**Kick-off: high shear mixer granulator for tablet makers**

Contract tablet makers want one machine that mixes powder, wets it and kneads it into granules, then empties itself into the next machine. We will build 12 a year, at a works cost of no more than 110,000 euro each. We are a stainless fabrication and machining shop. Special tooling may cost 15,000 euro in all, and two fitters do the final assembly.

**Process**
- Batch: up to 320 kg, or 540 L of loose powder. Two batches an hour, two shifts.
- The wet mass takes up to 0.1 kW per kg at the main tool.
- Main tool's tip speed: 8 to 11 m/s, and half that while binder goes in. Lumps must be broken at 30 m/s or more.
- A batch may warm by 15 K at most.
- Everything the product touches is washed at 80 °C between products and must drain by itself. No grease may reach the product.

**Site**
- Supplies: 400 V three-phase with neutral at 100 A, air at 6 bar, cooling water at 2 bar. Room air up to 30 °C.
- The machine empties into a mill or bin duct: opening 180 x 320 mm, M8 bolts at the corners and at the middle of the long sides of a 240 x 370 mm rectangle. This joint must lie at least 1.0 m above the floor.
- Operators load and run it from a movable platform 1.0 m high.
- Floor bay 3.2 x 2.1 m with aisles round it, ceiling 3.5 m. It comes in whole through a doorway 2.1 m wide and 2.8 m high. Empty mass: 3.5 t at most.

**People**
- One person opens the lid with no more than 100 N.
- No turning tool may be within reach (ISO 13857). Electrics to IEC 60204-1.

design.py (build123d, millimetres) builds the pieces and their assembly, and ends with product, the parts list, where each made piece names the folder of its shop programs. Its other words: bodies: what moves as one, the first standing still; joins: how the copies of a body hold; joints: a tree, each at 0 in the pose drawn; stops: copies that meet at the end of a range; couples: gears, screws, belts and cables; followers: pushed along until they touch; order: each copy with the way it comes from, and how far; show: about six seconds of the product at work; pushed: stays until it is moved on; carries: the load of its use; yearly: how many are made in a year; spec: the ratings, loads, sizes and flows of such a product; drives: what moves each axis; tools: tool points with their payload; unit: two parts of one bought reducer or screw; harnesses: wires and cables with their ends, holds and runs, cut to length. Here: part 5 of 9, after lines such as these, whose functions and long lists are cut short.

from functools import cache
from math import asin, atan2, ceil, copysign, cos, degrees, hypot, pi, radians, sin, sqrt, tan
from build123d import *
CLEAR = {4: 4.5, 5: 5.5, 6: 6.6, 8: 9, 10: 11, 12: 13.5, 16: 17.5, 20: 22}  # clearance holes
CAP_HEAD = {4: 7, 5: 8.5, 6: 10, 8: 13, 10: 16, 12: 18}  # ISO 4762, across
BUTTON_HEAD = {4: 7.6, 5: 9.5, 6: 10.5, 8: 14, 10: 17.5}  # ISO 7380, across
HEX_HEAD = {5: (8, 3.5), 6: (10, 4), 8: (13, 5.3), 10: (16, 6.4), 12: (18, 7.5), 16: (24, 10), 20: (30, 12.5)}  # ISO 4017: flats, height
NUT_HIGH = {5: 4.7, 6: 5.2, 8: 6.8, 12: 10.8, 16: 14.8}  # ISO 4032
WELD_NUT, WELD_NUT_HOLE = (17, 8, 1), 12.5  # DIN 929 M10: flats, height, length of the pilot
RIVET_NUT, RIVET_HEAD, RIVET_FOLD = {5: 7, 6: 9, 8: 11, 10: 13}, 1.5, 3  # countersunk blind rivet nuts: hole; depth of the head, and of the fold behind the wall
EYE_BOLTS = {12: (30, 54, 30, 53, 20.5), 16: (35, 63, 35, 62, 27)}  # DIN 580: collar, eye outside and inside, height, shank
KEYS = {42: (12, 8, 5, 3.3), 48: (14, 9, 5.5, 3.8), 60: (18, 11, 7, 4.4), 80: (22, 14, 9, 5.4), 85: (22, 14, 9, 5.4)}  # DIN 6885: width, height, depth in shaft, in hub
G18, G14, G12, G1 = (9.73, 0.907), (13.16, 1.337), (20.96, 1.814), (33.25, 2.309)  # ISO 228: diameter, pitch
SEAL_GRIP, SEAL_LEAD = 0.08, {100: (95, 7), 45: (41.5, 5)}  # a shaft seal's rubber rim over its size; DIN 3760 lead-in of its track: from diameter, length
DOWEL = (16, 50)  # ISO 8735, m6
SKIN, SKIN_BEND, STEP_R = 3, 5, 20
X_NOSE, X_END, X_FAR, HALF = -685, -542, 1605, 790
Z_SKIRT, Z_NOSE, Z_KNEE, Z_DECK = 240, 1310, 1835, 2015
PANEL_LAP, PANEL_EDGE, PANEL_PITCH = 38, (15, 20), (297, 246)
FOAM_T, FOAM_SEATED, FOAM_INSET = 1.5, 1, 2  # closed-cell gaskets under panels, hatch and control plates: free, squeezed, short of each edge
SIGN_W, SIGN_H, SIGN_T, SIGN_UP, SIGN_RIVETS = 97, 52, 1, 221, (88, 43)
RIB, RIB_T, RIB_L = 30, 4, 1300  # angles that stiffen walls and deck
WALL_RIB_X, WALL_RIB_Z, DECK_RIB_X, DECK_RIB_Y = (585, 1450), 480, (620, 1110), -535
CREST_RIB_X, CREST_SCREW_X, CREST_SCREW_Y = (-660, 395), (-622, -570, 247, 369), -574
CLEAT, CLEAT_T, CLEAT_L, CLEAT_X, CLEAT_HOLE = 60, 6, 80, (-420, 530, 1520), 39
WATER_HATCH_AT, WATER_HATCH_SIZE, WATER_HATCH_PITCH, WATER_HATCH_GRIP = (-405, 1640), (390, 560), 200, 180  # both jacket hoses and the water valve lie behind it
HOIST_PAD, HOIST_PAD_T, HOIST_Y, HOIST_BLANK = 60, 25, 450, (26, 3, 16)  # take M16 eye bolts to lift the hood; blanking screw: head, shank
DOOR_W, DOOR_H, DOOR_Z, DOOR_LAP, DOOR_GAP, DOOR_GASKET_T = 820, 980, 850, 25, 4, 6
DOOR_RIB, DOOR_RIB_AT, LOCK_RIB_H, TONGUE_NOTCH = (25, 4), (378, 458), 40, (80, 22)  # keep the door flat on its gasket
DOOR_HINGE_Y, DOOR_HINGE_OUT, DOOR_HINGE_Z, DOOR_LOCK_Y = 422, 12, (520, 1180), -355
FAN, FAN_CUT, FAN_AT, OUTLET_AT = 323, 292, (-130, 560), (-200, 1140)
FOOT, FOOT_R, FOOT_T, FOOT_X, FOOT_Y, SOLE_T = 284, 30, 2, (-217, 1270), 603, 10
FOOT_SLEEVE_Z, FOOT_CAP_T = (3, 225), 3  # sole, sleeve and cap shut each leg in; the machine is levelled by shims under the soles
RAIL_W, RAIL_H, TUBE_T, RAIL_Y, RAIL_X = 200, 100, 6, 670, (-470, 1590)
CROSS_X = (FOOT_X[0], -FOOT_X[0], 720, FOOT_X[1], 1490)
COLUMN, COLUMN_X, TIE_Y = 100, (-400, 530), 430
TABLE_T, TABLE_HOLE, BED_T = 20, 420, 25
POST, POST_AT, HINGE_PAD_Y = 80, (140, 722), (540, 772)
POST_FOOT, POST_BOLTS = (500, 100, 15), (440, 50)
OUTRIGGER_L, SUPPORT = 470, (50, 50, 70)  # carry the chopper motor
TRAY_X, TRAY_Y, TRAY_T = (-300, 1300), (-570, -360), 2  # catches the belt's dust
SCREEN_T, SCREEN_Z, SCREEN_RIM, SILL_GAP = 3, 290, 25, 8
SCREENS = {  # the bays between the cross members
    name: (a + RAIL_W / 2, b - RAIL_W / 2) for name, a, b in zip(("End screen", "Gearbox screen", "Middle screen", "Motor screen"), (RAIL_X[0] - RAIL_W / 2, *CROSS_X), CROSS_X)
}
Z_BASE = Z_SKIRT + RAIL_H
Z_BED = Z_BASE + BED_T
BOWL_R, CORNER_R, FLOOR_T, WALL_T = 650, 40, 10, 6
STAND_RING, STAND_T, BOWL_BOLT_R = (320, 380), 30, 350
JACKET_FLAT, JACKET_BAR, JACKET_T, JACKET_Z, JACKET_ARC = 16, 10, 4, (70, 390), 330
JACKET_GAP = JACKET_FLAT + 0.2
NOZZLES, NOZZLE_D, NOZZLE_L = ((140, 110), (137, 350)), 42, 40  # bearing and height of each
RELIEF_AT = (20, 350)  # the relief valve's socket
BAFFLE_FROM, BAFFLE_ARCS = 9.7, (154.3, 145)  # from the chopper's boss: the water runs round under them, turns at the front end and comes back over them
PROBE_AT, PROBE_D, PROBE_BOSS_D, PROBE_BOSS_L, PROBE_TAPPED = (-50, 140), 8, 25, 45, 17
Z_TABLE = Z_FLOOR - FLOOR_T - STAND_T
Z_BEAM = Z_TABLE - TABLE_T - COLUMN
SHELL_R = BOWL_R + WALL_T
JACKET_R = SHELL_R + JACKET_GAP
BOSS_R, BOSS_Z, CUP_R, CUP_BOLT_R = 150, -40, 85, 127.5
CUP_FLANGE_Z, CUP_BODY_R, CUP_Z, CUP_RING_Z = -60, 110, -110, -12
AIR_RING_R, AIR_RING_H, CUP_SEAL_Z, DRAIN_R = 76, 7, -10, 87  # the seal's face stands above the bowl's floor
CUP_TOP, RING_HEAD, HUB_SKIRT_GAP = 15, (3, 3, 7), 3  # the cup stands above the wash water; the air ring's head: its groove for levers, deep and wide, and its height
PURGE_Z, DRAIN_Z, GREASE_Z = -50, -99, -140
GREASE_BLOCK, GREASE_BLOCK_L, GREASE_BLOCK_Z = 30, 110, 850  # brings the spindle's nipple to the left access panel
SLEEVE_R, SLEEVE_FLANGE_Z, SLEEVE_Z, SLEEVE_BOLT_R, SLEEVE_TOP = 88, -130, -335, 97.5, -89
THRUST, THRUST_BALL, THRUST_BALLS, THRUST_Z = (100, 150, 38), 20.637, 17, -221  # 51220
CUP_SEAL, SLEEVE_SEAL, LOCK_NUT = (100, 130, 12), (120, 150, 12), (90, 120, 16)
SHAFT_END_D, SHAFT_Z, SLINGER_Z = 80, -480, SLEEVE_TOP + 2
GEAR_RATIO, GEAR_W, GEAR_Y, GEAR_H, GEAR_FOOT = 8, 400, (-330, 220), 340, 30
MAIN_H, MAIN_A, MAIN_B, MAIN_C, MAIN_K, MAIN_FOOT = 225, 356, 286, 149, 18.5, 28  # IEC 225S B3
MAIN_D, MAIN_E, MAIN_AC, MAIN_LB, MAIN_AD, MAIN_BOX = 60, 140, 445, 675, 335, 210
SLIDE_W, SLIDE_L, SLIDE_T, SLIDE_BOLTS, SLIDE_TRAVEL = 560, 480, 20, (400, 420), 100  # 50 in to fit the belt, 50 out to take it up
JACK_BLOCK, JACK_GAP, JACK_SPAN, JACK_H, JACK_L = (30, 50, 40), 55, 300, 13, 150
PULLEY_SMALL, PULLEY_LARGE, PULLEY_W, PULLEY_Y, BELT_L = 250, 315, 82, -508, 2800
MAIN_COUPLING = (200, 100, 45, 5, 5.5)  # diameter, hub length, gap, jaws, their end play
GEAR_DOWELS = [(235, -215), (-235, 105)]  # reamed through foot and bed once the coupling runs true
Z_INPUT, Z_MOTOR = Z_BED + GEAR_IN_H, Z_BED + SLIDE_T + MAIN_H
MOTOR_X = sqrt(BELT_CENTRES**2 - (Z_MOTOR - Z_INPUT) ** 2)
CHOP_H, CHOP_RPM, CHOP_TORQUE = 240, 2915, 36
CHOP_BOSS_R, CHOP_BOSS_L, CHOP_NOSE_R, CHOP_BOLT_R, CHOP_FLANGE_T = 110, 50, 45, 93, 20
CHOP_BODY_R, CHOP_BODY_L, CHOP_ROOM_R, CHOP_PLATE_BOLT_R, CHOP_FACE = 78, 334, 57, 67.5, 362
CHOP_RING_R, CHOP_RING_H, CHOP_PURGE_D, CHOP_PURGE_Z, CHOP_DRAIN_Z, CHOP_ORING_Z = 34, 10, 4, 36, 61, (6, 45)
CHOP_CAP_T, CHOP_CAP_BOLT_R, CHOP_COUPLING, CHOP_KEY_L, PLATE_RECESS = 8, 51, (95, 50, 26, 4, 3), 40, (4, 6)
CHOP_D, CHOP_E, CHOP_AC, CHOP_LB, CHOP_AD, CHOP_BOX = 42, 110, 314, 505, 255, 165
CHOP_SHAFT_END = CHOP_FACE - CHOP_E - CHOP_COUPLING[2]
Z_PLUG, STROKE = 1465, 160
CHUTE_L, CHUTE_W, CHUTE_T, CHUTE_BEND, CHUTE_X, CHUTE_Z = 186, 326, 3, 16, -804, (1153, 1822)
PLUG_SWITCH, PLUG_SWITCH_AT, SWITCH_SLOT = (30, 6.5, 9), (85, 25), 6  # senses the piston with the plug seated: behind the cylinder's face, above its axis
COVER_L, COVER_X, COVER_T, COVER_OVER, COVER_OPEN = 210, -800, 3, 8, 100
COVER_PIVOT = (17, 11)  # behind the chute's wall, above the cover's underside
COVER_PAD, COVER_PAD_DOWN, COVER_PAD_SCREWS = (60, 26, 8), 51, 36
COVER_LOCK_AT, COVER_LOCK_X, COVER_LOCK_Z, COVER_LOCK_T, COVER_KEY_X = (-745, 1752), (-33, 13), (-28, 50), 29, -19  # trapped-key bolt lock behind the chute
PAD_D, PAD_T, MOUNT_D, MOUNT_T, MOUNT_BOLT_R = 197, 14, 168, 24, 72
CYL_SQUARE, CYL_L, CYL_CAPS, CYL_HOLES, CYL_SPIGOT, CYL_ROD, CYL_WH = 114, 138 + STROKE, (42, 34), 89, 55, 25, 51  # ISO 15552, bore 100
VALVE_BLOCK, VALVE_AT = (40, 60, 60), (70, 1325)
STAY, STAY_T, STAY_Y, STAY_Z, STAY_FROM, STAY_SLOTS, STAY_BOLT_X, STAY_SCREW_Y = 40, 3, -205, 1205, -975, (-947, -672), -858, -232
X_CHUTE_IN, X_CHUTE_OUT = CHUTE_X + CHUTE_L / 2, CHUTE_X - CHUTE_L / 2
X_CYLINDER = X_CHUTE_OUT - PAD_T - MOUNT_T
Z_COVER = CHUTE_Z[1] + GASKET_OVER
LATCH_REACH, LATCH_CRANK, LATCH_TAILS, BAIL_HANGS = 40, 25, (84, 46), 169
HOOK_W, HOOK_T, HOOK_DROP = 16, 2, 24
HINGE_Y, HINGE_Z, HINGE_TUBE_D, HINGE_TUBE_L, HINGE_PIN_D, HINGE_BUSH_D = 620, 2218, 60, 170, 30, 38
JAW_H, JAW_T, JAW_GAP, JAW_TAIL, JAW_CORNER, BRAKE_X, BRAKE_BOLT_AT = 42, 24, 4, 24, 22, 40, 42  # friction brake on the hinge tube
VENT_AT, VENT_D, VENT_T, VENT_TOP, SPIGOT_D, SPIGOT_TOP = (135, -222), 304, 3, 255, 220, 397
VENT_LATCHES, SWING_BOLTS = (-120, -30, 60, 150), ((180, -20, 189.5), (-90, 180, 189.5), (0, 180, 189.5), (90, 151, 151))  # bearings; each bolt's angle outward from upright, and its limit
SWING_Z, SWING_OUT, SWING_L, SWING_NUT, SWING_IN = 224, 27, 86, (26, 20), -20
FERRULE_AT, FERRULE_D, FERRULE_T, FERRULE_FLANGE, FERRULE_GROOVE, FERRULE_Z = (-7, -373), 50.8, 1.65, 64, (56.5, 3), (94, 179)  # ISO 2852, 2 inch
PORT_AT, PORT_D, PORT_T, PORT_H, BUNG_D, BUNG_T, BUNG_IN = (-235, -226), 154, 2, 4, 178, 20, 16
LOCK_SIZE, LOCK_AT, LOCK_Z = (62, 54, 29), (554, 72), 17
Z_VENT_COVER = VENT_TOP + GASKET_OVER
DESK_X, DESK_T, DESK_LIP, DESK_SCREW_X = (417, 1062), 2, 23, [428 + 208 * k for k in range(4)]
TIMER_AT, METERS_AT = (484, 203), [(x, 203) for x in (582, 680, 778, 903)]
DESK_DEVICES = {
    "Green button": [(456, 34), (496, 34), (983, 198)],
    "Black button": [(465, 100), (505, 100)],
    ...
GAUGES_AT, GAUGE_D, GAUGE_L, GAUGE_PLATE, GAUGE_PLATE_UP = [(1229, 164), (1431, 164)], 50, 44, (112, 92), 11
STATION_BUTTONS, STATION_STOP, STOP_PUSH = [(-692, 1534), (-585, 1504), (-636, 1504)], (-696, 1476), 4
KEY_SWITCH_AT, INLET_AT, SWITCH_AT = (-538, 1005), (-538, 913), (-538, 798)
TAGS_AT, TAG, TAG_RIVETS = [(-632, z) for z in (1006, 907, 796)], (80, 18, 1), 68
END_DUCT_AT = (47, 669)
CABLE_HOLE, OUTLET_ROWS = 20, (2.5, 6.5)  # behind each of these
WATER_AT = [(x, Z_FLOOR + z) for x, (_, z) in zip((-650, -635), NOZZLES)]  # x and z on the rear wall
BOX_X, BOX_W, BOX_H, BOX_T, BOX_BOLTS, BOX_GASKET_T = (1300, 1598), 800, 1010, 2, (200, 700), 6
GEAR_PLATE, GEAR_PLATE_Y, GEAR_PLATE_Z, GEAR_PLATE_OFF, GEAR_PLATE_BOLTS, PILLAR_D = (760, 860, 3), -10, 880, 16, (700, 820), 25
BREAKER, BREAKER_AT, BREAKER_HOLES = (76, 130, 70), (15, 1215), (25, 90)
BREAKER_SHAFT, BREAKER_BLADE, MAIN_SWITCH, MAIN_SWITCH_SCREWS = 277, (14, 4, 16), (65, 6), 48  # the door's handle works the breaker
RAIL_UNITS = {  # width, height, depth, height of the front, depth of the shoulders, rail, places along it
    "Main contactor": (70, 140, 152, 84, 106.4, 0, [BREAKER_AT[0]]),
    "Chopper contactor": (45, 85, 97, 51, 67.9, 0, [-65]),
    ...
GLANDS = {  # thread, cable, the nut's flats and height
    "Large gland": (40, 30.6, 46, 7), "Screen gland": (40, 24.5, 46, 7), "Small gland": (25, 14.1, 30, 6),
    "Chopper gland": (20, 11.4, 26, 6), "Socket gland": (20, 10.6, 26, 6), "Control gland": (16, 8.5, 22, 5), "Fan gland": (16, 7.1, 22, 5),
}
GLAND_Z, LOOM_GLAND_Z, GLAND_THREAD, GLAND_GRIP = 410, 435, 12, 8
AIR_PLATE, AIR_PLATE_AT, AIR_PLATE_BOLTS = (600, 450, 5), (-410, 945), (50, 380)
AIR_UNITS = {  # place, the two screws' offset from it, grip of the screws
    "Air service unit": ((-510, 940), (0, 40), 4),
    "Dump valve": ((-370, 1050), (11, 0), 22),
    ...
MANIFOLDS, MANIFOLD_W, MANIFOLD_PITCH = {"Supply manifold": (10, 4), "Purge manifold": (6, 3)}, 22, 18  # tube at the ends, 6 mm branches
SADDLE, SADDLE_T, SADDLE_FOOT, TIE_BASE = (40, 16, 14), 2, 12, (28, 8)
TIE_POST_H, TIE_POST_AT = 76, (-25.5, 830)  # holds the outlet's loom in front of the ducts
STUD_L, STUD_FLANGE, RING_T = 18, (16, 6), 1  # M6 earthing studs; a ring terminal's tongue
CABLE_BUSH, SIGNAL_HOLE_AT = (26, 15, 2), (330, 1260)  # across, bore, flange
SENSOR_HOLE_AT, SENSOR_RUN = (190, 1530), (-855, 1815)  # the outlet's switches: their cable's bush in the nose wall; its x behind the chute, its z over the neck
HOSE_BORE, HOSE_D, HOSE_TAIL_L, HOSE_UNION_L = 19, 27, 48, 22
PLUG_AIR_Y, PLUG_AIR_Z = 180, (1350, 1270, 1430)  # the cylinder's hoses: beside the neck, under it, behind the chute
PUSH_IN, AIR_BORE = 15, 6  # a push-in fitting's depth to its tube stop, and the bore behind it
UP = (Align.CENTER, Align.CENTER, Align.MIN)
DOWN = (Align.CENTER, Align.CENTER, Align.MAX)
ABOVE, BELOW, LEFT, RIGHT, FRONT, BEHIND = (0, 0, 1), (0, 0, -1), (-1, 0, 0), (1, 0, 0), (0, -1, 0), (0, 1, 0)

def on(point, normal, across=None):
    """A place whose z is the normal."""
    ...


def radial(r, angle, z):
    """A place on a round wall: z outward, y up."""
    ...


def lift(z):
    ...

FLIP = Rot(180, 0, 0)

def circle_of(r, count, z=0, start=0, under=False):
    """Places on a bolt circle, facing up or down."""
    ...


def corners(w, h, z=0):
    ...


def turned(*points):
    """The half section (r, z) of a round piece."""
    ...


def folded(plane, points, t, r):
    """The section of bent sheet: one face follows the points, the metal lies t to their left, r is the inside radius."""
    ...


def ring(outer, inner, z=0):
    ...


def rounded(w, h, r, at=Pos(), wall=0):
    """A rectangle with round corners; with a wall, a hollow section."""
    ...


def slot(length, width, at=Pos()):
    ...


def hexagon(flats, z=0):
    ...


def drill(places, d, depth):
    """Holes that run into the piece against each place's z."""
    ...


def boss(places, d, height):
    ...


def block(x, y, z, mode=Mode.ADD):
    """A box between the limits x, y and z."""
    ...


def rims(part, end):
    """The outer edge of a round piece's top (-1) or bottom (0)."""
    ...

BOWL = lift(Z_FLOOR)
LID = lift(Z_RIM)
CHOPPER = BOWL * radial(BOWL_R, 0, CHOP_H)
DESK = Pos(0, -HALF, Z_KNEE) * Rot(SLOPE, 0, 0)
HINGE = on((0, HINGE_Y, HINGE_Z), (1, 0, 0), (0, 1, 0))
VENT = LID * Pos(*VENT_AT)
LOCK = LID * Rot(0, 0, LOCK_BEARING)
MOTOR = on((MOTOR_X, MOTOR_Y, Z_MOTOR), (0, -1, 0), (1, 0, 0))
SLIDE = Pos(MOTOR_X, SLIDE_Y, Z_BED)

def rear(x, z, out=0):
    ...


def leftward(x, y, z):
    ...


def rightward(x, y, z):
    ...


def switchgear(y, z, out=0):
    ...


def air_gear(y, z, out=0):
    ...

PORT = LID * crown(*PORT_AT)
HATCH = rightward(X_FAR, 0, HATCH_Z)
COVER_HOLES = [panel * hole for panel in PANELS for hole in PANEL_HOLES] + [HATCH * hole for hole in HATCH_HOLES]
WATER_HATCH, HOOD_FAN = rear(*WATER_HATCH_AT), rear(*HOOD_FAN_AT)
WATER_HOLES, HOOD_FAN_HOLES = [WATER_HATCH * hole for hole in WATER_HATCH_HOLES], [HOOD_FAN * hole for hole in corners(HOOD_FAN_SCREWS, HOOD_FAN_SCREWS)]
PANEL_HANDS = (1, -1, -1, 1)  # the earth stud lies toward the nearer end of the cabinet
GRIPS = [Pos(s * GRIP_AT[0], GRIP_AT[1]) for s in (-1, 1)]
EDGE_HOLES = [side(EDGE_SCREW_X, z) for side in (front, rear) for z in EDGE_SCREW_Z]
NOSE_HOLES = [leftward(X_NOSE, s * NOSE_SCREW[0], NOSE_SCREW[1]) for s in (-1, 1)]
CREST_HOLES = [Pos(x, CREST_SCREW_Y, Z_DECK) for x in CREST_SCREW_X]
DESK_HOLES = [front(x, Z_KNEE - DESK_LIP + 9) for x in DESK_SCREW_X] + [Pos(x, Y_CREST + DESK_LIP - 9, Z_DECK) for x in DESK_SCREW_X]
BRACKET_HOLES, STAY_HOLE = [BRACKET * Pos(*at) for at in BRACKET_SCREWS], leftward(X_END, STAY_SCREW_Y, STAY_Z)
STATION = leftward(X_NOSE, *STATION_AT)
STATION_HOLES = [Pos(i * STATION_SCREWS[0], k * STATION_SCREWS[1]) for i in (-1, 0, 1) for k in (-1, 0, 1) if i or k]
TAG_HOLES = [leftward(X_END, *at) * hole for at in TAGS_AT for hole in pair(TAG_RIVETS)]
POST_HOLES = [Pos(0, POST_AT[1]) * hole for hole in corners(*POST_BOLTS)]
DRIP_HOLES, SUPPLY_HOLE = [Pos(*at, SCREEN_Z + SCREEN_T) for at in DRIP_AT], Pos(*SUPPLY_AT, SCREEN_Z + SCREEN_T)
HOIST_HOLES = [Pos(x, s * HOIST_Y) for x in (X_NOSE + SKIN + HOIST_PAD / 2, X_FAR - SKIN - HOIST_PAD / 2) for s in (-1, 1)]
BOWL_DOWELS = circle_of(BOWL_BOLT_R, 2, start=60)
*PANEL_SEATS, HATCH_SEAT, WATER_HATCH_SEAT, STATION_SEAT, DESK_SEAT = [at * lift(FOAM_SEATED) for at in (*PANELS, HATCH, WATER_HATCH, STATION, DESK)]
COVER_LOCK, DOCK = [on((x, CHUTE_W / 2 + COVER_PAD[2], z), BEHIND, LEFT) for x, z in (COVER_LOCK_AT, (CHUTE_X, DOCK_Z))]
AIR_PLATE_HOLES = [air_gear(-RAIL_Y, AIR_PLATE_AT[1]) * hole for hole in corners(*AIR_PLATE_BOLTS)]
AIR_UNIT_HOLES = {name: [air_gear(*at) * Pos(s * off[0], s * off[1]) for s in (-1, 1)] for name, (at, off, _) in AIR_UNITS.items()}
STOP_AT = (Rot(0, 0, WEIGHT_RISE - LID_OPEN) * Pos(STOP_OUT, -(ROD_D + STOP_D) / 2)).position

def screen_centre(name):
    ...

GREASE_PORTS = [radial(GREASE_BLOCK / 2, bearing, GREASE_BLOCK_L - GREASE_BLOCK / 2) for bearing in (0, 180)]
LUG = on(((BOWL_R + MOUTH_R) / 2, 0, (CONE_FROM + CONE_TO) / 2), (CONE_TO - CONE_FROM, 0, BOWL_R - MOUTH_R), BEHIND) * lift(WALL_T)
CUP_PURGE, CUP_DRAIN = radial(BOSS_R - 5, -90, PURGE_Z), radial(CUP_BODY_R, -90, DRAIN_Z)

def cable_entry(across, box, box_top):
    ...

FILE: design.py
@cache
def make_rail_unit(name):
    w, h, d, nose, shoulder = RAIL_UNITS[name][:5]
    with BuildPart() as unit:  # the rail's face lies 5.5 over its back
        Box(w, h, shoulder + 5.5, align=UP)
        Box(w, nose, d + 5.5, align=UP)
        block((-w, w), (-16, 16), (0, 5.5), Mode.SUBTRACT)
        block((-w, w), (-17.6, 17.6), (4.3, 5.5), Mode.SUBTRACT)
        with Locations(*[(0, s * h / 2, 0.55 * shoulder + 5.5) for s in (-1, 1)]):
            Box(min(w, 18) / 2, 16, 8, mode=Mode.SUBTRACT)  # terminals
    return unit.part


def gland_height(name):
    return GLANDS[name][0] / 2 + 14


@cache
def make_cable_gland(name):
    (d, cable, *_), top = GLANDS[name], gland_height(name)
    with BuildPart() as gland:  # tightened onto its cable
        boss([FLIP], d, GLAND_THREAD)
        extrude(hexagon(d + 5), 7)
        boss([Pos()], d + 2, top)
        fillet(rims(gland, -1), 3)
        drill([lift(top)], cable, GLAND_GRIP)
        drill([lift(top - GLAND_GRIP)], d - 5, top + GLAND_THREAD)
    return gland.part


def make_gland_nut(name):
    d, _, flats, high = GLANDS[name]
    return make_nut(d, flats, high)


def make_air_plate():
    own = air_gear(*AIR_PLATE_AT).inverse()
    with BuildPart() as plate:
        extrude(rounded(*AIR_PLATE[:2], 8), -AIR_PLATE[2])
        drill([own * hole for hole in AIR_PLATE_HOLES], CLEAR[8], AIR_PLATE[2])
        for name, holes in AIR_UNIT_HOLES.items():
            drill([own * hole for hole in holes], 4 if "valve" in name else 5, AIR_PLATE[2])
    return plate.part


def air_unit_holes(name, d):
    _, (x, y), grip = AIR_UNITS[name]
    drill([Pos(s * x, s * y, grip) for s in (-1, 1)], CLEAR[d], grip)


SERVICE_PORTS = [on((s * 77, 0, 50), (s, 0, 0)) for s in (-1, 1)]
PURGE_TAKE_OFF = on((50, 28, 50), BEHIND)  # ahead of the dump valve: the seals stay purged while the open bowl is charged or washed
VALVE_PORTS = [on((x, 37.5, 11), BEHIND) for x in (-11.25, 11.25)] + [on((0, -37.5, 11), FRONT)]
SWITCH_PORT, REGULATOR_PORTS = on((0, -25, 16), FRONT), [on((0, s * 21, 22), (0, s, 0)) for s in (1, -1)]


def make_air_service_unit():
    with BuildPart() as unit:
        block((-12, 12), (-50, 50), (0, 4))
        block((-7, 7), (-25, 25), (0, 30))
        block((-77, 77), (-28, 28), (15, 85))
        boss([on((x, -28, 50), (0, -1, 0)) for x in (-42, 42)], 56, 125)  # bowls
        boss([on((-42, 28, 50), (0, 1, 0))], 46, 66)  # knob
        boss([Pos(-42, 0, 85)], 42, 23)  # gauge
        for port, d in zip(SERVICE_PORTS, (12, 10)):
            drill([port], d, PUSH_IN)
        drill(SERVICE_PORTS, AIR_BORE, 77)
        drill([PURGE_TAKE_OFF], 6, PUSH_IN)
        drill([PURGE_TAKE_OFF], 4, 28)
        air_unit_holes("Air service unit", 5)
    return unit.part


@cache
def make_solenoid_valve():
    with BuildPart() as valve:
        block((-34, 34), (-17.5, 17.5), (0, 22))
        block((34, 82), (-14, 42), (0, 22))  # coil and plug
        boss([at * FLIP for at in VALVE_PORTS], 17, 20)
        drill(VALVE_PORTS, 10, PUSH_IN)
        air_unit_holes("Plug valve", 4)
    return valve.part


def make_pressure_switch():
    with BuildPart() as switch:
        block((-29, 29), (-12, 12), (0, 4))
        block((-15, 15), (-25, 40), (0, 32))
        drill([SWITCH_PORT], 6, PUSH_IN)
        air_unit_holes("Pressure switch", 5)
    return switch.part


def make_purge_regulator():
    with BuildPart() as regulator:
        block((-37, 37), (-12, 12), (0, 4))
        block((-21, 21), (-21, 21), (0, 42))
        boss([lift(42)], 32, 45)
        drill(REGULATOR_PORTS, 6, PUSH_IN)
        drill(REGULATOR_PORTS, 4, 21)
        air_unit_holes("Purge regulator", 5)
    return regulator.part


def manifold_ports(name):
    """The upper end, the lower end, and the branches from the top down."""
    count = MANIFOLDS[name][1]
    ends = [on((0, s * (count / 2 + 1) * MANIFOLD_PITCH, MANIFOLD_W / 2), (0, s, 0)) for s in (1, -1)]
    return ends + [Pos(0, ((count - 1) / 2 - k) * MANIFOLD_PITCH, MANIFOLD_W + 10) for k in range(count)]


def make_manifold(name):
    d, (top, bottom, *branches) = MANIFOLDS[name][0], manifold_ports(name)
    length = 2 * top.position.Y
    with BuildPart() as manifold:
        block((-26, 26), (-8, 8), (0, 4))
        Box(MANIFOLD_W, length, MANIFOLD_W, align=UP)
        boss([at * FLIP for at in branches], 13, 10)
        drill([top, bottom], d, PUSH_IN)
        drill([top], min(d - 2, AIR_BORE), length)
        drill(branches, 6, PUSH_IN)
        drill(branches, 4, MANIFOLD_W / 2 + 10)
        air_unit_holes(name, 5)
    return manifold.part


def make_silencer():
    with BuildPart() as silencer:
        revolve(turned((4, -PUSH_IN), (5, -PUSH_IN), (5, 0), (8, 0), (8, 30), (6, 32), (0, 32), (0, 28), (4, 28)), Axis.Z)
    return silencer.part


# ======== Cable fixings: the cable runs along x


@cache
def make_tie_saddle():
    length, width, height = SADDLE
    half = [(length / 2, height), (length / 2, SADDLE_T), (length / 2 + SADDLE_FOOT, SADDLE_T)]
    with BuildPart() as saddle:
        extrude(folded(Plane.XZ, [(-x, z) for x, z in half[::-1]] + half, -SADDLE_T, SADDLE_T), width / 2, both=True)
    return saddle.part


@cache
def make_tie_base(height=TIE_BASE[1]):
    side = TIE_BASE[0]
    with BuildPart() as base:
        extrude(rounded(side, side, 3), 3)
        Box(14, 10, height, align=UP)
        block((-4, 4), (-5, 5), (height - 5, height - 2), Mode.SUBTRACT)
    return base.part


@cache
def make_weld_stud():
    with BuildPart() as stud:
        boss([Pos()], *STUD_FLANGE)
        boss([Pos()], 6, STUD_L)
    return stud.part


@cache
def make_cable_bush():
    across, bore, flange = CABLE_BUSH
    with BuildPart() as bush:
        extrude(ring(CABLE_HOLE, bore), -SKIN)
        extrude(ring(across, bore), flange)
    return bush.part


def make_hose_tail(union=0):
    with BuildPart() as tail:  # G1, with the ferrule that is swaged onto the hose
        boss([FLIP], G1[0], 14)
        extrude(hexagon(38), 10)
        boss([Pos()], HOSE_BORE + 3, union + 14)
        boss([lift(union + 14)], HOSE_D + 4, HOSE_TAIL_L - 14)
        if union:  # its nut joins hose and nipple without turning either; drawn as one
            boss([Pos()], G1[0], union)
            extrude(hexagon(41, 14), union - 4)
        drill([lift(union + HOSE_TAIL_L)], HOSE_BORE - 3, union + HOSE_TAIL_L + 14)
    return tail.part


# ======== Standard parts


@cache
def make_cap_screw(d, length):
    with BuildPart() as screw:
        boss([FLIP], d, length)
        boss([Pos()], CAP_HEAD[d], d)
        extrude(hexagon(0.8 * d, d), -d / 2, mode=Mode.SUBTRACT)
    return screw.part


@cache
def make_button_screw(d, length):
    r, h = BUTTON_HEAD[d] / 2, 0.55 * d
    with BuildPart() as screw:
        with BuildSketch(Plane.XZ):
            with BuildLine():
                Polyline((0.38 * d, h), (0, h), (0, -length), (d / 2, -length), (d / 2, 0), (r, 0), (r, 0.08 * d))
                RadiusArc((r, 0.08 * d), (0.38 * d, h), -1.1 * r)
            make_face()
        revolve(axis=Axis.Z)
        extrude(hexagon(0.62 * d, h), -d / 3, mode=Mode.SUBTRACT)
    return screw.part


@cache
def make_hex_bolt(d, length):
    with BuildPart() as bolt:
        boss([FLIP], d, length)
        extrude(hexagon(HEX_HEAD[d][0]), HEX_HEAD[d][1])
    return bolt.part


@cache
def make_eye_bolt(d):
    collar, outside, inside, height, shank = EYE_BOLTS[d]
    with BuildPart() as bolt:
        revolve(turned((0, -shank), (d / 2, -shank), (d / 2, 0), (collar / 2, 0), (collar / 2, d / 2), (d / 2, 0.75 * d), (0, 0.75 * d)), Axis.Z)
        with Locations(lift(height - outside / 2) * Rot(90, 0, 0)):
            Torus((outside + inside) / 4, (outside - inside) / 4)
    return bolt.part


@cache
def make_blanking_screw():
    head, high, length = HOIST_BLANK
    with BuildPart() as screw:
        revolve(turned((0, -length), (8, -length), (8, 0), (head / 2, 0), (head / 2, 1), (head / 2 - 4, high), (0, high)), Axis.Z)
        extrude(hexagon(8, high), -8, mode=Mode.SUBTRACT)
    return screw.part


@cache
def make_nut(d, flats=None, high=None):
    with BuildPart() as nut:
        extrude(hexagon(flats or HEX_HEAD[d][0]), high or NUT_HIGH[d])
        Hole(d / 2)
    return nut.part


@cache
def make_weld_nut():
    flats, high, pilot = WELD_NUT
    with BuildPart() as nut:
        extrude(hexagon(flats), high)
        boss([FLIP], WELD_NUT_HOLE - 0.1, pilot)
        Hole(5)
    return nut.part


def rivet_nut_thread(d, wall):
    return -wall - RIVET_FOLD, -wall - RIVET_FOLD - d


@cache
def make_rivet_nut(d, wall):
    r, neck, (start, end) = RIVET_NUT[d] / 2, 0.55 * d, rivet_nut_thread(d, wall)
    with BuildPart() as nut:  # at its length as set, without the knurl and the fold's bulge
        revolve(turned((neck, 0), (neck, start), (d / 2, start), (d / 2, end), (r, end), (r, -RIVET_HEAD), (r + RIVET_HEAD, 0)), Axis.Z)
    return nut.part


def make_insert_nut():
    with BuildPart() as nut:  # ISO 7040 M12
        extrude(hexagon(HEX_HEAD[12][0]), NUT_HIGH[12])
        boss([Pos()], 16.9, 14.4)
        Hole(6)
    return nut.part


def make_dome_nut():
    with BuildPart() as nut:  # DIN 1587 M20
        boss([Pos()], 28.5, 40)
        fillet(rims(nut, -1), 14)
        extrude(hexagon(30), 16)
        drill([FLIP], 20, 24)
    return nut.part


@cache
def make_ring(bore, outside, width):
    """A washer, a clip or a shaft seal."""
    with BuildPart() as part:
        extrude(ring(outside, bore), width)
    return part.part


def make_shaft_seal(bore, outside, width):
    return make_ring(bore, outside + SEAL_GRIP, width)


def make_inner_ring(bore, outside, width):
    return make_ring(bore, bore + 0.32 * (outside - bore), width)


def make_outer_ring(bore, outside, width):
    return make_ring(bore + 0.32 * (outside - bore) + 0.1, outside, width)


THRUST_R = (THRUST[0] + THRUST[1]) / 4


def thrust_washer(bore, outside):
    with BuildPart() as washer:
        extrude(ring(outside, bore), (THRUST[2] - 0.55 * THRUST_BALL) / 2)
        fillet(washer.edges().filter_by(GeomType.CIRCLE).group_by(Axis.Z)[0], 1.1)
        with Locations(lift(THRUST[2] / 2 + 0.02 * THRUST_BALL - 0.02)):
            Torus(THRUST_R, 0.52 * THRUST_BALL, mode=Mode.SUBTRACT)
    return washer.part


def make_thrust_housing_washer():
    return thrust_washer(THRUST[0] + 3, THRUST[1])


def make_thrust_balls():
    with BuildPart() as balls:
        extrude(ring(2 * THRUST_R + 1.16 * THRUST_BALL, 2 * THRUST_R - 1.16 * THRUST_BALL), 0.175 * THRUST_BALL, both=True)  # cage
        with PolarLocations(THRUST_R, THRUST_BALLS):
            Sphere(THRUST_BALL / 2)
    return balls.part


def make_thrust_shaft_washer():
    return thrust_washer(THRUST[0], THRUST[1] - 0.2)


def make_lock_nut():
    with BuildPart() as nut:  # KM18
        add(make_ring(*LOCK_NUT))
        with PolarLocations(LOCK_NUT[1] / 2, 4):
            Box(8, 10, LOCK_NUT[2], align=UP, mode=Mode.SUBTRACT)
    return nut.part


@cache
def make_o_ring(bore, cord):
    with BuildPart() as seal:
        Torus((bore + cord) / 2, cord / 2)
    return seal.part


@cache
def make_key(shaft, length):
    with BuildPart() as key:
        extrude(slot(length, KEYS[shaft][0]), KEYS[shaft][1])
    return key.part


@cache
def make_stud(d, length):
    with BuildPart() as stud:
        Cylinder(d / 2, length, align=DOWN)
    return stud.part


@cache
def make_set_screw(d, length):
    with BuildPart() as screw:
        boss([FLIP], d, length)
        extrude(hexagon(d / 2), -d / 2, mode=Mode.SUBTRACT)
    return screw.part


@cache
def make_dowel(d, length):
    with BuildPart() as pin:
        Cylinder(d / 2, length, align=UP)
    return pin.part


@cache
def make_rivet(d, grip):
    with BuildPart() as rivet:
        revolve(turned((0, 0.6 * d), (0.6 * d, 0.4 * d), (0.87 * d, 0), (d / 2, 0), (d / 2, -grip), (0.87 * d, -grip), (0.6 * d, -grip - 0.4 * d), (0, -grip - 0.6 * d)), Axis.Z)
    return rivet.part


def make_push_in_fitting(length=18):
    with BuildPart() as fitting:
        boss([FLIP], G18[0], 7)
        extrude(hexagon(13), 8)
        boss([Pos()], 12, length)
        drill([lift(length)], 6, PUSH_IN)
        drill([lift(length)], 4, length + 7)
    return fitting.part


def make_grease_nipple():
    with BuildPart() as nipple:
        revolve(turned((0, -7), (G18[0] / 2, -7), (G18[0] / 2, 0), (2.5, 6), (2.5, 9), (3.3, 11), (2, 13), (0, 13)), Axis.Z)
        extrude(hexagon(11), 4)
    return nipple.part


# ======== Where each copy lies

FEET = [Pos(x, s * FOOT_Y) * Rot(0, 0, 90 + 90 * s) for s in (-1, 1) for x in FOOT_X]
CLEATS = [facing(x, s * (HALF - SKIN), Z_BASE) for facing, s in ((rightward, -1), (leftward, 1)) for x in CLEAT_X]
JACKS = [SLIDE * Pos(-SLIDE_W / 2 - JACK_GAP - JACK_BLOCK[0] / 2, s * JACK_SPAN / 2) for s in (-1, 1)]
SUPPORT_X = BOWL_R + (CHOP_BODY_L + CHOP_FACE) / 2
MOTOR_FEET = [SLIDE * hole * Rot(0, 0, 90) for hole in corners(MAIN_A, MAIN_B)]
EARTH_STUDS = [panel * Pos(-hand * PANEL_PITCH[0], -PANEL_PITCH[1]) for panel, hand in zip(PANEL_SEATS, PANEL_HANDS)]
SIGN = PANEL_SEATS[0] * Pos(0, SIGN_UP, SKIN)
X_DOOR = X_FAR + DOOR_GAP + SKIN
DOOR_PINS = [Pos(X_FAR + DOOR_HINGE_OUT, DOOR_HINGE_Y, z) for z in DOOR_HINGE_Z]
DOOR_LOCK = rightward(X_DOOR, DOOR_LOCK_Y, DOOR_Z)
DOOR_HANDLE = rightward(X_DOOR, *BREAKER_AT)
HANDLE_HOLES = [DOOR_HANDLE * hole for hole in corners(MAIN_SWITCH_SCREWS, MAIN_SWITCH_SCREWS)]
GREASE_POINT = leftward(COLUMN_X[1] - COLUMN / 2, -RAIL_Y, GREASE_BLOCK_Z)
GUARD_HALVES = [lift(Z_BED + GEAR_H) * Rot(0, 0, a) for a in (180, 0)]
WATER_INSIDE = [on((x, HALF - NOZZLE_L / 2, z), FRONT, RIGHT) for x, z in WATER_AT]
FERRULE = LID * Pos(*FERRULE_AT, FERRULE_Z[0])
PULLEYS = [on((x, PULLEY_Y, z), (0, 1, 0), (1, 0, 0)) for x, z in ((0, Z_INPUT), (MOTOR_X, Z_MOTOR))]
COUPLING = BOWL * lift(SHAFT_Z - sum(MAIN_COUPLING[1:3])) * Rot(0, 0, -90)
CHOP_HUBS = CHOPPER * lift(CHOP_SHAFT_END - CHOP_COUPLING[1]) * Rot(0, 0, -90)
CHOP_MOTOR = CHOPPER * lift(CHOP_FACE) * Rot(0, 180, 0)
MOUNT = leftward(X_CHUTE_OUT - PAD_T, 0, Z_PLUG)
VALVE = leftward(X_CHUTE_OUT - VALVE_BLOCK[2], *VALVE_AT)
COVER_SEAT = on((COVER_X, CHUTE_W / 2, Z_COVER + COVER_PIVOT[1] - COVER_PAD_DOWN), BEHIND, LEFT)
CHUTE_PADS = [COVER_SEAT, COVER_LOCK * lift(-COVER_PAD[2]) * Rot(0, 0, 90), DOCK * lift(-COVER_PAD[2])]  # the hinge's pad serves lock and dock switch too
COVER_KEY = COVER_LOCK * Pos(COVER_KEY_X, 0, COVER_LOCK_T)
PLUG_SWITCH_SEAT = on((X_CYLINDER - PLUG_SWITCH_AT[0], CYL_SQUARE / 2 - 1 - SWITCH_SLOT, Z_PLUG + PLUG_SWITCH_AT[1]), BEHIND, LEFT)
LATCH_DOWN = HOOK_DROP + LATCH_REACH - COVER_T
LATCHES = [on((COVER_X, -CHUTE_W / 2, Z_COVER - LATCH_DOWN), (0, -1, 0), (0, 0, 1))] + [VENT * radial(VENT_D / 2, a, Z_VENT_COVER - LATCH_DOWN) * Rot(0, 0, 90) for a in VENT_LATCHES]
FORKS = [VENT * radial(VENT_D / 2, a, SWING_Z) for a, *_ in SWING_BOLTS]
SWINGS = [fork * lift(SWING_OUT) * Rot(lean - 90, 0, 0) for fork, (_, lean, _) in zip(FORKS, SWING_BOLTS)]
BRAKE = HINGE * lift(BRAKE_X) * Rot(0, 0, degrees(atan2(STOP_AT.Y, STOP_AT.X)))
BUNG = PORT * lift(PORT_H) * Rot(0, 0, -27)
LOCK_BODY = LOCK * Pos(*LOCK_AT, LOCK_Z)
LID_KEY = LOCK_BODY * Pos(6, 0, LOCK_SIZE[2]) * Rot(0, 0, 45)
STOP = leftward(X_NOSE - FOAM_SEATED - DESK_T, *STATION_STOP)
SWITCH = leftward(X_END, *SWITCH_AT)
DEVICES = {name: [DESK_SEAT * Pos(*at, DESK_T) for at in places] for name, places in DESK_DEVICES.items()}
BUTTONS = DEVICES["Green button"] + [leftward(X_NOSE - FOAM_SEATED - DESK_T, *at) for at in STATION_BUTTONS]
METERS = [DESK_SEAT * Pos(*at, DESK_T) for at in [TIMER_AT, *METERS_AT]]
GAUGES = [DESK * Pos(*at) for at in GAUGES_AT]
PILLARS = [switchgear(0, GEAR_PLATE_Z) * hole for hole in corners(*GEAR_PLATE_BOLTS)]
MAIN_ENTRY, CHOP_ENTRY = MOTOR * cable_entry(MAIN_AC, MAIN_BOX, MAIN_AD), CHOP_MOTOR * cable_entry(CHOP_AC, CHOP_BOX, CHOP_AD)
CONTACTS = [at for name, places in DEVICES.items() if name not in ("Pilot lamp", "Air indicator") for at in places] + BUTTONS[3:] + [STOP]


def raised(places, z, under=False):
    return [at * lift(z) * (FLIP if under else Pos()) for at in places]


def within(frame, places):
    return [frame * at for at in places]


def crosswise(x, y, z):
    return on((x, y, z), (0, -1, 0), (1, 0, 0))


def knee(corner, along, up):
    return on(corner, Vector(along).cross(Vector(up)), along)


COLUMNS = [(x, s, inward) for s in (-1, 1) for x, inward in zip(COLUMN_X, (1, -1))]
X_INSIDE, Y_INSIDE, FRONT_RUN_Y, REAR_RUN_Y, FAN_RUN_X, HOOD_RUN_Y = X_END + SKIN, HALF - SKIN, -598, 400, 1470, 150
SADDLES = {  # by the piece that each is welded to
    "Front rail": [on((x, FRONT_RUN_Y, Z_BASE), ABOVE, LEFT) for x in (1250, 880, 530, 150, -200, -430)],
    **{f"Cross member-{k + 1}": [on((x, REAR_RUN_Y, Z_BASE), ABOVE, LEFT)] for k, x in enumerate((*CROSS_X[:3], 1205))},
    "Rear rail": [on((1160, 615, Z_BASE), ABOVE, LEFT)],
    "Air column": [on((COLUMN_X[0], COLUMN / 2 - RAIL_Y, 600), BEHIND, ABOVE)],
    "Head beam-1": [on((COLUMN_X[0] - 15, y, Z_BEAM), BELOW, LEFT) for y in (-370, -60)],
    "Tie beam-1": [on((x, -TIE_Y, Z_BEAM), BELOW, RIGHT) for x in (-170, 180)],
    "Head beam-2": [on((COLUMN_X[1], -TIE_Y, Z_BEAM), BELOW, RIGHT), *[on((COLUMN_X[1], y, Z_BEAM), BELOW, BEHIND) for y in (270, -270)]],
    "Outrigger": [on((BOWL_R + CHOP_DRAIN_Z, COLUMN / 2, Z_BEAM + COLUMN / 2), BEHIND, ABOVE)],
    "Column-3": [on((COLUMN_X[1], RAIL_Y - COLUMN / 2, z), FRONT, ABOVE) for z in (880, 580)],
    "Switch box": [on((BOX_X[0], y, MAIN_ENTRY.position.Z), LEFT, FRONT) for y in (330, 30)] + [on((BOX_X[0], -200, z), LEFT, ABOVE) for z in (650, 1000, 1300)]
                  + [on((BOX_X[0], 200, GLAND_Z), LEFT, BEHIND)] + [on((1350, -BOX_W / 2, z), FRONT, ABOVE) for z in (680, 1000, 1300)] + [on((1578, BOX_W / 2 - BOX_T, 440), FRONT, ABOVE)]
                  + [on((BOX_X[0], HOOD_RUN_Y, z), LEFT, ABOVE) for z in (700, 1060)] + [on((BOX_X[0], 340, 1310), LEFT, BEHIND)],
    "Switch box floor": [on((FAN_RUN_X, 140, Z_BASE + BOX_T), ABOVE, BEHIND)],
    "Air plate": [air_gear(-262, 880) * Rot(0, 0, 90)],
}

TIE_BASES = {  # bonded, so that nothing shows outside
    "Mounting plate": [switchgear(82, z) * Rot(0, 0, 90) for z in (740, 860)],
    "End panel": [on((X_INSIDE, *at), RIGHT, ABOVE) for at in ((FRONT_RUN_Y, 480), (-680, 780), (-680, 1200), (-450, 690), (-450, 920), (-450, 1070), (560, 560), (330, 800), (330, 1150), (-450, 820))],
    "Front skin": [on((x, -Y_INSIDE, z), BEHIND, ABOVE) for x, z in ((760, 1400), (760, 1620), (1330, 1650), (660, 1600))]
                  + [on((1100, -Y_INSIDE, 1730), BEHIND, RIGHT), DESK * Pos(1180, 70, -SKIN) * FLIP, on((700, -Y_INSIDE, 1760), BEHIND, (1, 0, 1))]
                  + [on((760, -Y_INSIDE, 1510), BEHIND, ABOVE)] + [on((x, -Y_INSIDE, 1800), BEHIND, LEFT) for x in (540, 200, -140, -480)],
    "Deck": [on((760, -350, Z_DECK - SKIN), BELOW, BEHIND)],
    "Rear skin": [on((1282, Y_INSIDE, 1400), FRONT, ABOVE)],
    "Nose wall": [on((X_NOSE + SKIN, y, 1968), RIGHT, BEHIND) for y in (-510, -160, 190, 540)]
                 + [on((X_NOSE + SKIN, y, z), RIGHT, along) for y, z, along in ((640, 1800, BELOW), (-100, SENSOR_RUN[1], FRONT), (-330, SENSOR_RUN[1], FRONT), (-450, 1640, BELOW))]
                 + [on((X_NOSE, s * PLUG_AIR_Y, z), LEFT, ABOVE) for s, z in ((-1, Z_PLUG), (-1, PLUG_AIR_Z[0]), (1, PLUG_AIR_Z[0]))]
                 + [on((X_NOSE + SKIN, y, z), RIGHT, along) for y, z, along in ((640, 1690, BELOW), (SENSOR_HOLE_AT[0], 1640, ABOVE), (100, SENSOR_RUN[1], FRONT))],
    "Door": [on((X_DOOR - SKIN, y, z), LEFT, along) for y, z, along in ((360, 800, ABOVE), (160, 950, FRONT), (-30, 790, BELOW), (300, 915, (0, -1, 0.7)), (25, 905, (0, -1, -1)))],
    "Chute": [on((CHUTE_X, CHUTE_W / 2, z), BEHIND, LEFT) for z in (SIGNAL_HOLE_AT[1], PLUG_AIR_Z[2], SENSOR_HOLE_AT[1])]
             + [on((SENSOR_RUN[0], CHUTE_W / 2, 1345), BEHIND, ABOVE), on((CHUTE_X - CHUTE_L / 2, 129, Z_PLUG + PLUG_SWITCH_AT[1]), LEFT, BEHIND)],
    "Cylinder barrel": [on((X_CYLINDER - CYL_L / 2, CYL_SQUARE / 2 - 1, Z_PLUG), BEHIND, LEFT)],
    "Wiring duct-3": [rightward(X_INSIDE + 1, y, END_DUCT_AT[1]) for y in (0, 185)],
}
STEEL_STUDS = {
    "Front rail": [Pos(x, -700, Z_BASE) for x in (-100, 1170)],
    "Rear rail": [Pos(x, 700, Z_BASE) for x in (-100, 1170, 350)],
    "Cross member-1": [Pos(-280, 490, Z_BASE)],
    "End member": [Pos(1540, -500, Z_BASE)],
    "Switch box": [on((1540, -BOX_W / 2, 440), FRONT), on((1420, BOX_W / 2 - BOX_T, 520), FRONT), on((1565, BOX_W / 2 - BOX_T, 850), FRONT)],
    "Mounting plate": [switchgear(*at) for at in ((300, 590), (60, 580), (300, 520), (345, 555))],
}
SKIN_STUDS = {
    "Rear skin": [on((470, Y_INSIDE, 480), FRONT)],
    "End panel": [rightward(X_INSIDE, 490, 400)],
    "Door": [leftward(X_DOOR - SKIN, 360, 1100)],
    "Control plate": [DESK_SEAT * Pos(1010, 130) * FLIP],
    "Button plate": [STATION_SEAT * Pos(-10, -40) * FLIP],
    "Far wall": [HATCH * Pos(700, -220, -SKIN) * FLIP],
    "Chopper hatch": [HATCH_SEAT * Pos(540, -220) * FLIP],
}
SKIN_NUTS = {
    "Front skin": COVER_HOLES[:24] + DESK_HOLES + BRACKET_HOLES,
    "Rear skin": COVER_HOLES[24:48] + WATER_HOLES + HOOD_FAN_HOLES,
    "Far wall": COVER_HOLES[48:],
    "Nose wall": within(STATION, STATION_HOLES),
    "End panel": raised(NOSE_HOLES, -SKIN) + [STAY_HOLE],
}
TIE_POSTS = {"Mounting plate": [switchgear(*TIE_POST_AT) * Rot(0, 0, 90)], "Switch box floor": [on((FAN_RUN_X, 20, Z_BASE + BOX_T), ABOVE, BEHIND)]}
TIE_HEIGHTS = {"Tie saddle": SADDLE[2], "Tie base": TIE_BASE[1], "Tie post": TIE_POST_H}
FIXINGS = {"Tie saddle": SADDLES, "Tie base": TIE_BASES, "Tie post": TIE_POSTS, "Earth stud": STEEL_STUDS, "Skin stud": SKIN_STUDS, "Skin rivet nut": SKIN_NUTS}
FIXED = {name: [(host, at) for host, places in hosts.items() for at in places] for name, hosts in FIXINGS.items()}
EARTH_RINGS = raised([at for _, at in FIXED["Earth stud"] + FIXED["Skin stud"]], STUD_FLANGE[1] + RING_T) + raised(EARTH_STUDS, -NUT_HIGH[6] - RING_T, under=True)

PLACES = {
    # Frame
    "Sole": FEET,
    "Leg": raised(FEET, SOLE_T),
    "Foot sleeve": raised(FEET, FOOT_SLEEVE_Z[0]),
    "Foot cap": raised(FEET, FOOT_SLEEVE_Z[1]),
    "Front rail": [rightward(RAIL_X[0], -RAIL_Y, Z_BASE - RAIL_H / 2)],
    "Rear rail": [rightward(RAIL_X[0], RAIL_Y, Z_BASE - RAIL_H / 2)],
    "Cross member": [crosswise(x, RAIL_Y - RAIL_W / 2, Z_BASE - RAIL_H / 2) for x in CROSS_X[:4]],
    "End member": [crosswise(CROSS_X[4], RAIL_Y - RAIL_W / 2, Z_BASE - RAIL_H / 2)],
    "Air column": [Pos(COLUMN_X[0], -RAIL_Y, Z_BASE)],
    "Column": [Pos(x, s * RAIL_Y, Z_BASE) for s in (-1, 1) for x in COLUMN_X][1:],
    "Head beam": [crosswise(x, RAIL_Y + COLUMN / 2, Z_BEAM + COLUMN / 2) for x in COLUMN_X],
    "Tie beam": [rightward(COLUMN_X[0] + COLUMN / 2, s * TIE_Y, Z_BEAM + COLUMN / 2) for s in (-1, 1)],
    "Outrigger": [rightward(COLUMN_X[1] + COLUMN / 2, 0, Z_BEAM + COLUMN / 2)],
    "Support block": [Pos(SUPPORT_X, 0, Z_BEAM + COLUMN)],
    "Belt tray": [Pos(sum(TRAY_X) / 2, sum(TRAY_Y) / 2, Z_BASE)],
    **{name: [screen_centre(name)] for name in SCREENS},
    "Drain bush": DRIP_HOLES,
    "Rail cap": [facing(x, s * RAIL_Y, Z_BASE - RAIL_H / 2) for s in (-1, 1) for facing, x in zip((leftward, rightward), RAIL_X)],
    "Beam cap": [on((x, s * (RAIL_Y + COLUMN / 2), Z_BEAM + COLUMN / 2), (0, s, 0), RIGHT) for x in COLUMN_X for s in (-1, 1)] + [rightward(COLUMN_X[1] + COLUMN / 2 + OUTRIGGER_L, 0, Z_BEAM + COLUMN / 2)],
    "Gusset": [knee((x + inward * COLUMN / 2, s * RAIL_Y, Z_BASE), (inward, 0, 0), ABOVE) for x, s, inward in COLUMNS] + [knee((x, s * (RAIL_Y - COLUMN / 2), Z_BEAM), (0, -s, 0), BELOW) for x, s, _ in COLUMNS],
    "Grease block": [GREASE_POINT],
    "Table": [lift(Z_TABLE - TABLE_T)],
    "Gearbox bed": [lift(Z_BASE)],
    "Frame dowel": raised(BOWL_DOWELS, Z_TABLE - DOWEL[1] / 2) + [Pos(*at, Z_BED + GEAR_FOOT - DOWEL[1]) for at in GEAR_DOWELS],
    "Motor bed": [SLIDE * lift(-BED_T)],
    "Jack block": JACKS,
    "Post foot": [Pos(0, POST_AT[1], Z_TABLE)],
    "Post bolt": raised(POST_HOLES, Z_TABLE + POST_FOOT[2]),
    "Hinge post": [Pos(s * POST_AT[0], POST_AT[1], Z_TABLE + POST_FOOT[2]) for s in (-1, 1)],
    "Hinge pad": [Pos(0, HINGE_Y, Z_DECK - SKIN - TABLE_T)],
    # Cabinet
    "Front skin": [Pos()],
    "Deck": [lift(Z_DECK)],
    "Rear skin": [Pos()],
    "Nose wall": [Pos()],
    "Far wall": [Pos()],
    "End panel": [Pos()],
    "Rib": [Pos(x, s * (HALF - SKIN), WALL_RIB_Z) * Rot(0, 0, 90 + 90 * s) for s in (-1, 1) for x in WALL_RIB_X] + [on((x, DECK_RIB_Y, Z_DECK - SKIN), (0, 1, 0), (1, 0, 0)) for x in DECK_RIB_X],
    "Crest rib": [on((CREST_RIB_X[0], CREST_SCREW_Y + RIB / 2, Z_DECK - SKIN), (1, 0, 0), (0, -1, 0))],
    "Crest screw": CREST_HOLES,
    "Crest nut": raised(CREST_HOLES, -SKIN - RIB_T, under=True),
    "Cleat": CLEATS,
    "Cleat rivet nut": [cleat * on((CLEAT_HOLE, 0, 0), (0, 1, 0)) for cleat in CLEATS],
    "Cleat bolt": [cleat * on((CLEAT_HOLE, CLEAT_T, 0), (0, 1, 0)) for cleat in CLEATS],
    "Deck collar": [lift(Z_DECK)],
    "Hoist pad": raised(HOIST_HOLES, Z_DECK - SKIN),
    "Blanking screw": raised(HOIST_HOLES, Z_DECK),
    "End sill": [Pos((X_INSIDE + RAIL_X[0] - SILL_GAP) / 2, 0, SCREEN_Z)],
    "Edge screw": EDGE_HOLES,
    "Edge bar": raised(EDGE_HOLES[2::5], -2 * SKIN),
    "Sign panel": [PANEL_SEATS[0] * lift(SKIN / 2)],
    "Access panel": [panel * lift(SKIN / 2) * Rot(0, 90 - 90 * hand, 0) for panel, hand in zip(PANEL_SEATS[1:], PANEL_HANDS[1:])],
    "Chopper hatch": [HATCH_SEAT],
    "Panel gasket": PANEL_SEATS,
    "Hatch gasket": [HATCH_SEAT],
    "Water hatch": [WATER_HATCH_SEAT],
    "Water hatch gasket": [WATER_HATCH_SEAT],
    "Hood fan": [HOOD_FAN],
    "Neck seal": [rightward(X_NOSE + SKIN, 0, Z_NOSE)],
    "Panel screw": raised(COVER_HOLES + WATER_HOLES, FOAM_SEATED + SKIN) + raised(BRACKET_HOLES + HOOD_FAN_HOLES, SKIN) + raised([STAY_HOLE], STAY_T) + NOSE_HOLES,
    "Earth screw": raised(EARTH_STUDS, SKIN),
    "Earth nut": raised(EARTH_STUDS, 0, under=True),
    "Recessed grip": [panel * at * lift(SKIN) for panel in (*PANEL_SEATS, HATCH_SEAT) for at in GRIPS] + [WATER_HATCH_SEAT * Pos(0, WATER_HATCH_GRIP, SKIN)],
    "Warning sign": [SIGN],
    "Sign rivet": within(SIGN, corners(*SIGN_RIVETS, SIGN_T)) + raised(TAG_HOLES, TAG[2]),
    "Door": [rightward(X_DOOR - SKIN, 0, DOOR_Z)],
    "Door rib": [leftward(X_DOOR - SKIN, 0, DOOR_Z + s * DOOR_RIB_AT[1]) for s in (-1, 1)] + [leftward(X_DOOR - SKIN, DOOR_RIB_AT[0], DOOR_Z) * Rot(0, 0, 90)],
    "Lock rib": [leftward(X_DOOR - SKIN, -DOOR_RIB_AT[0], DOOR_Z) * Rot(0, 0, 90)],
    "Door gasket": [rightward(X_FAR + DOOR_GAP - DOOR_GASKET_T, 0, DOOR_Z)],
    "Box gasket": [leftward(X_FAR - SKIN, 0, Z_BASE + BOX_H / 2)],
    "Door hinge leaf": DOOR_PINS,
    "Door hinge knuckle": DOOR_PINS,
    "Cam lock": [DOOR_LOCK],
    "Cam lock nut": raised([DOOR_LOCK], -SKIN, under=True),
    "Cam lock spindle": [DOOR_LOCK],
    "Cam lock tongue": [DOOR_LOCK],
    "Filter fan": [rightward(X_DOOR, *FAN_AT)],
    "Outlet filter": [rightward(X_DOOR, *OUTLET_AT)],
    # Bowl
    "Bowl floor": [BOWL],
    "Bowl wall": [BOWL],
    "Bowl cone": [BOWL],
    "Lifting lug": [BOWL * Rot(0, 0, 90 + 120 * k) * LUG for k in range(3)],
    "Bowl ring": [lift(Z_TABLE)],
    "Plain washer": circle_of(BOWL_BOLT_R, 6, Z_TABLE - TABLE_T, 30, under=True) + within(SLIDE, corners(*SLIDE_BOLTS, SLIDE_T)) + raised(MOTOR_FEET, SLIDE_T + MAIN_FOOT),
    "Bowl bolt": circle_of(BOWL_BOLT_R, 6, Z_TABLE - TABLE_T - 3, 30, under=True),
    "Floor boss": [BOWL],
    "Outlet seat": [BOWL],
    "Chopper boss": [CHOPPER],
    "Jacket shell": [BOWL],
    "Jacket ring": [BOWL * lift(z) for z in (JACKET_Z[0], JACKET_Z[1] - JACKET_BAR)],
    "Jacket bar": [BOWL * radial(SHELL_R + JACKET_GAP / 2, s * (JACKET_ARC - 1) / 2, sum(JACKET_Z) / 2) for s in (-1, 1)],
    **{name: [BOWL * lift(CHOP_H - JACKET_BAR / 2) * Rot(0, 0, s * (BAFFLE_FROM + arc / 2))] for name, s, arc in zip(("Jacket baffle", "Short jacket baffle"), (1, -1), BAFFLE_ARCS)},
    "Water socket": [BOWL * radial(JACKET_R - 0.5, *at) for at in NOZZLES] + [rear(*at, -NOZZLE_L / 2) for at in WATER_AT] + [BOWL * radial(JACKET_R - 0.5, *RELIEF_AT)],
    "Water valve": WATER_INSIDE[:1],
    "Relief valve": [BOWL * radial(JACKET_R - 0.5 + NOZZLE_L, *RELIEF_AT)],
    "Probe boss": [BOWL * radial(BOWL_R, *PROBE_AT)],
    "Temperature probe": [BOWL * radial(BOWL_R + PROBE_BOSS_L, *PROBE_AT)],
    # Spindle and impeller
    "Seal cup": [BOWL],
    "Cup O-ring": [BOWL * lift(CUP_RING_Z)],
    "Housing screw": within(BOWL, circle_of(CUP_BOLT_R, 8, CUP_FLANGE_Z, 22.5, under=True)) + within(CHOPPER, circle_of(CHOP_BOLT_R, 6, CHOP_BOSS_L + CHOP_FLANGE_T)),
    "Air ring": [BOWL * lift(CUP_TOP - AIR_RING_H)],
    "Cup lip seal": [BOWL * lift(CUP_SEAL_Z)],
    "Push-in fitting": [BOWL * CUP_DRAIN, CHOPPER * radial(CHOP_BOSS_R, -90, CHOP_DRAIN_Z)],
    "Purge check valve": [BOWL * CUP_PURGE, CHOPPER * radial(CHOP_BOSS_R, 90, CHOP_PURGE_Z)],
    "Bearing sleeve": [BOWL],
    "Sleeve screw": within(BOWL, circle_of(SLEEVE_BOLT_R, 8, SLEEVE_FLANGE_Z, 22.5, under=True)),
    "Sleeve lip seal": [BOWL * lift(SLEEVE_TOP - 1 - SLEEVE_SEAL[2])],
    "Grease nipple": [GREASE_POINT * GREASE_PORTS[0]],
    "Grease fitting": [BOWL * radial(SLEEVE_R, -90, GREASE_Z), GREASE_POINT * GREASE_PORTS[1]],
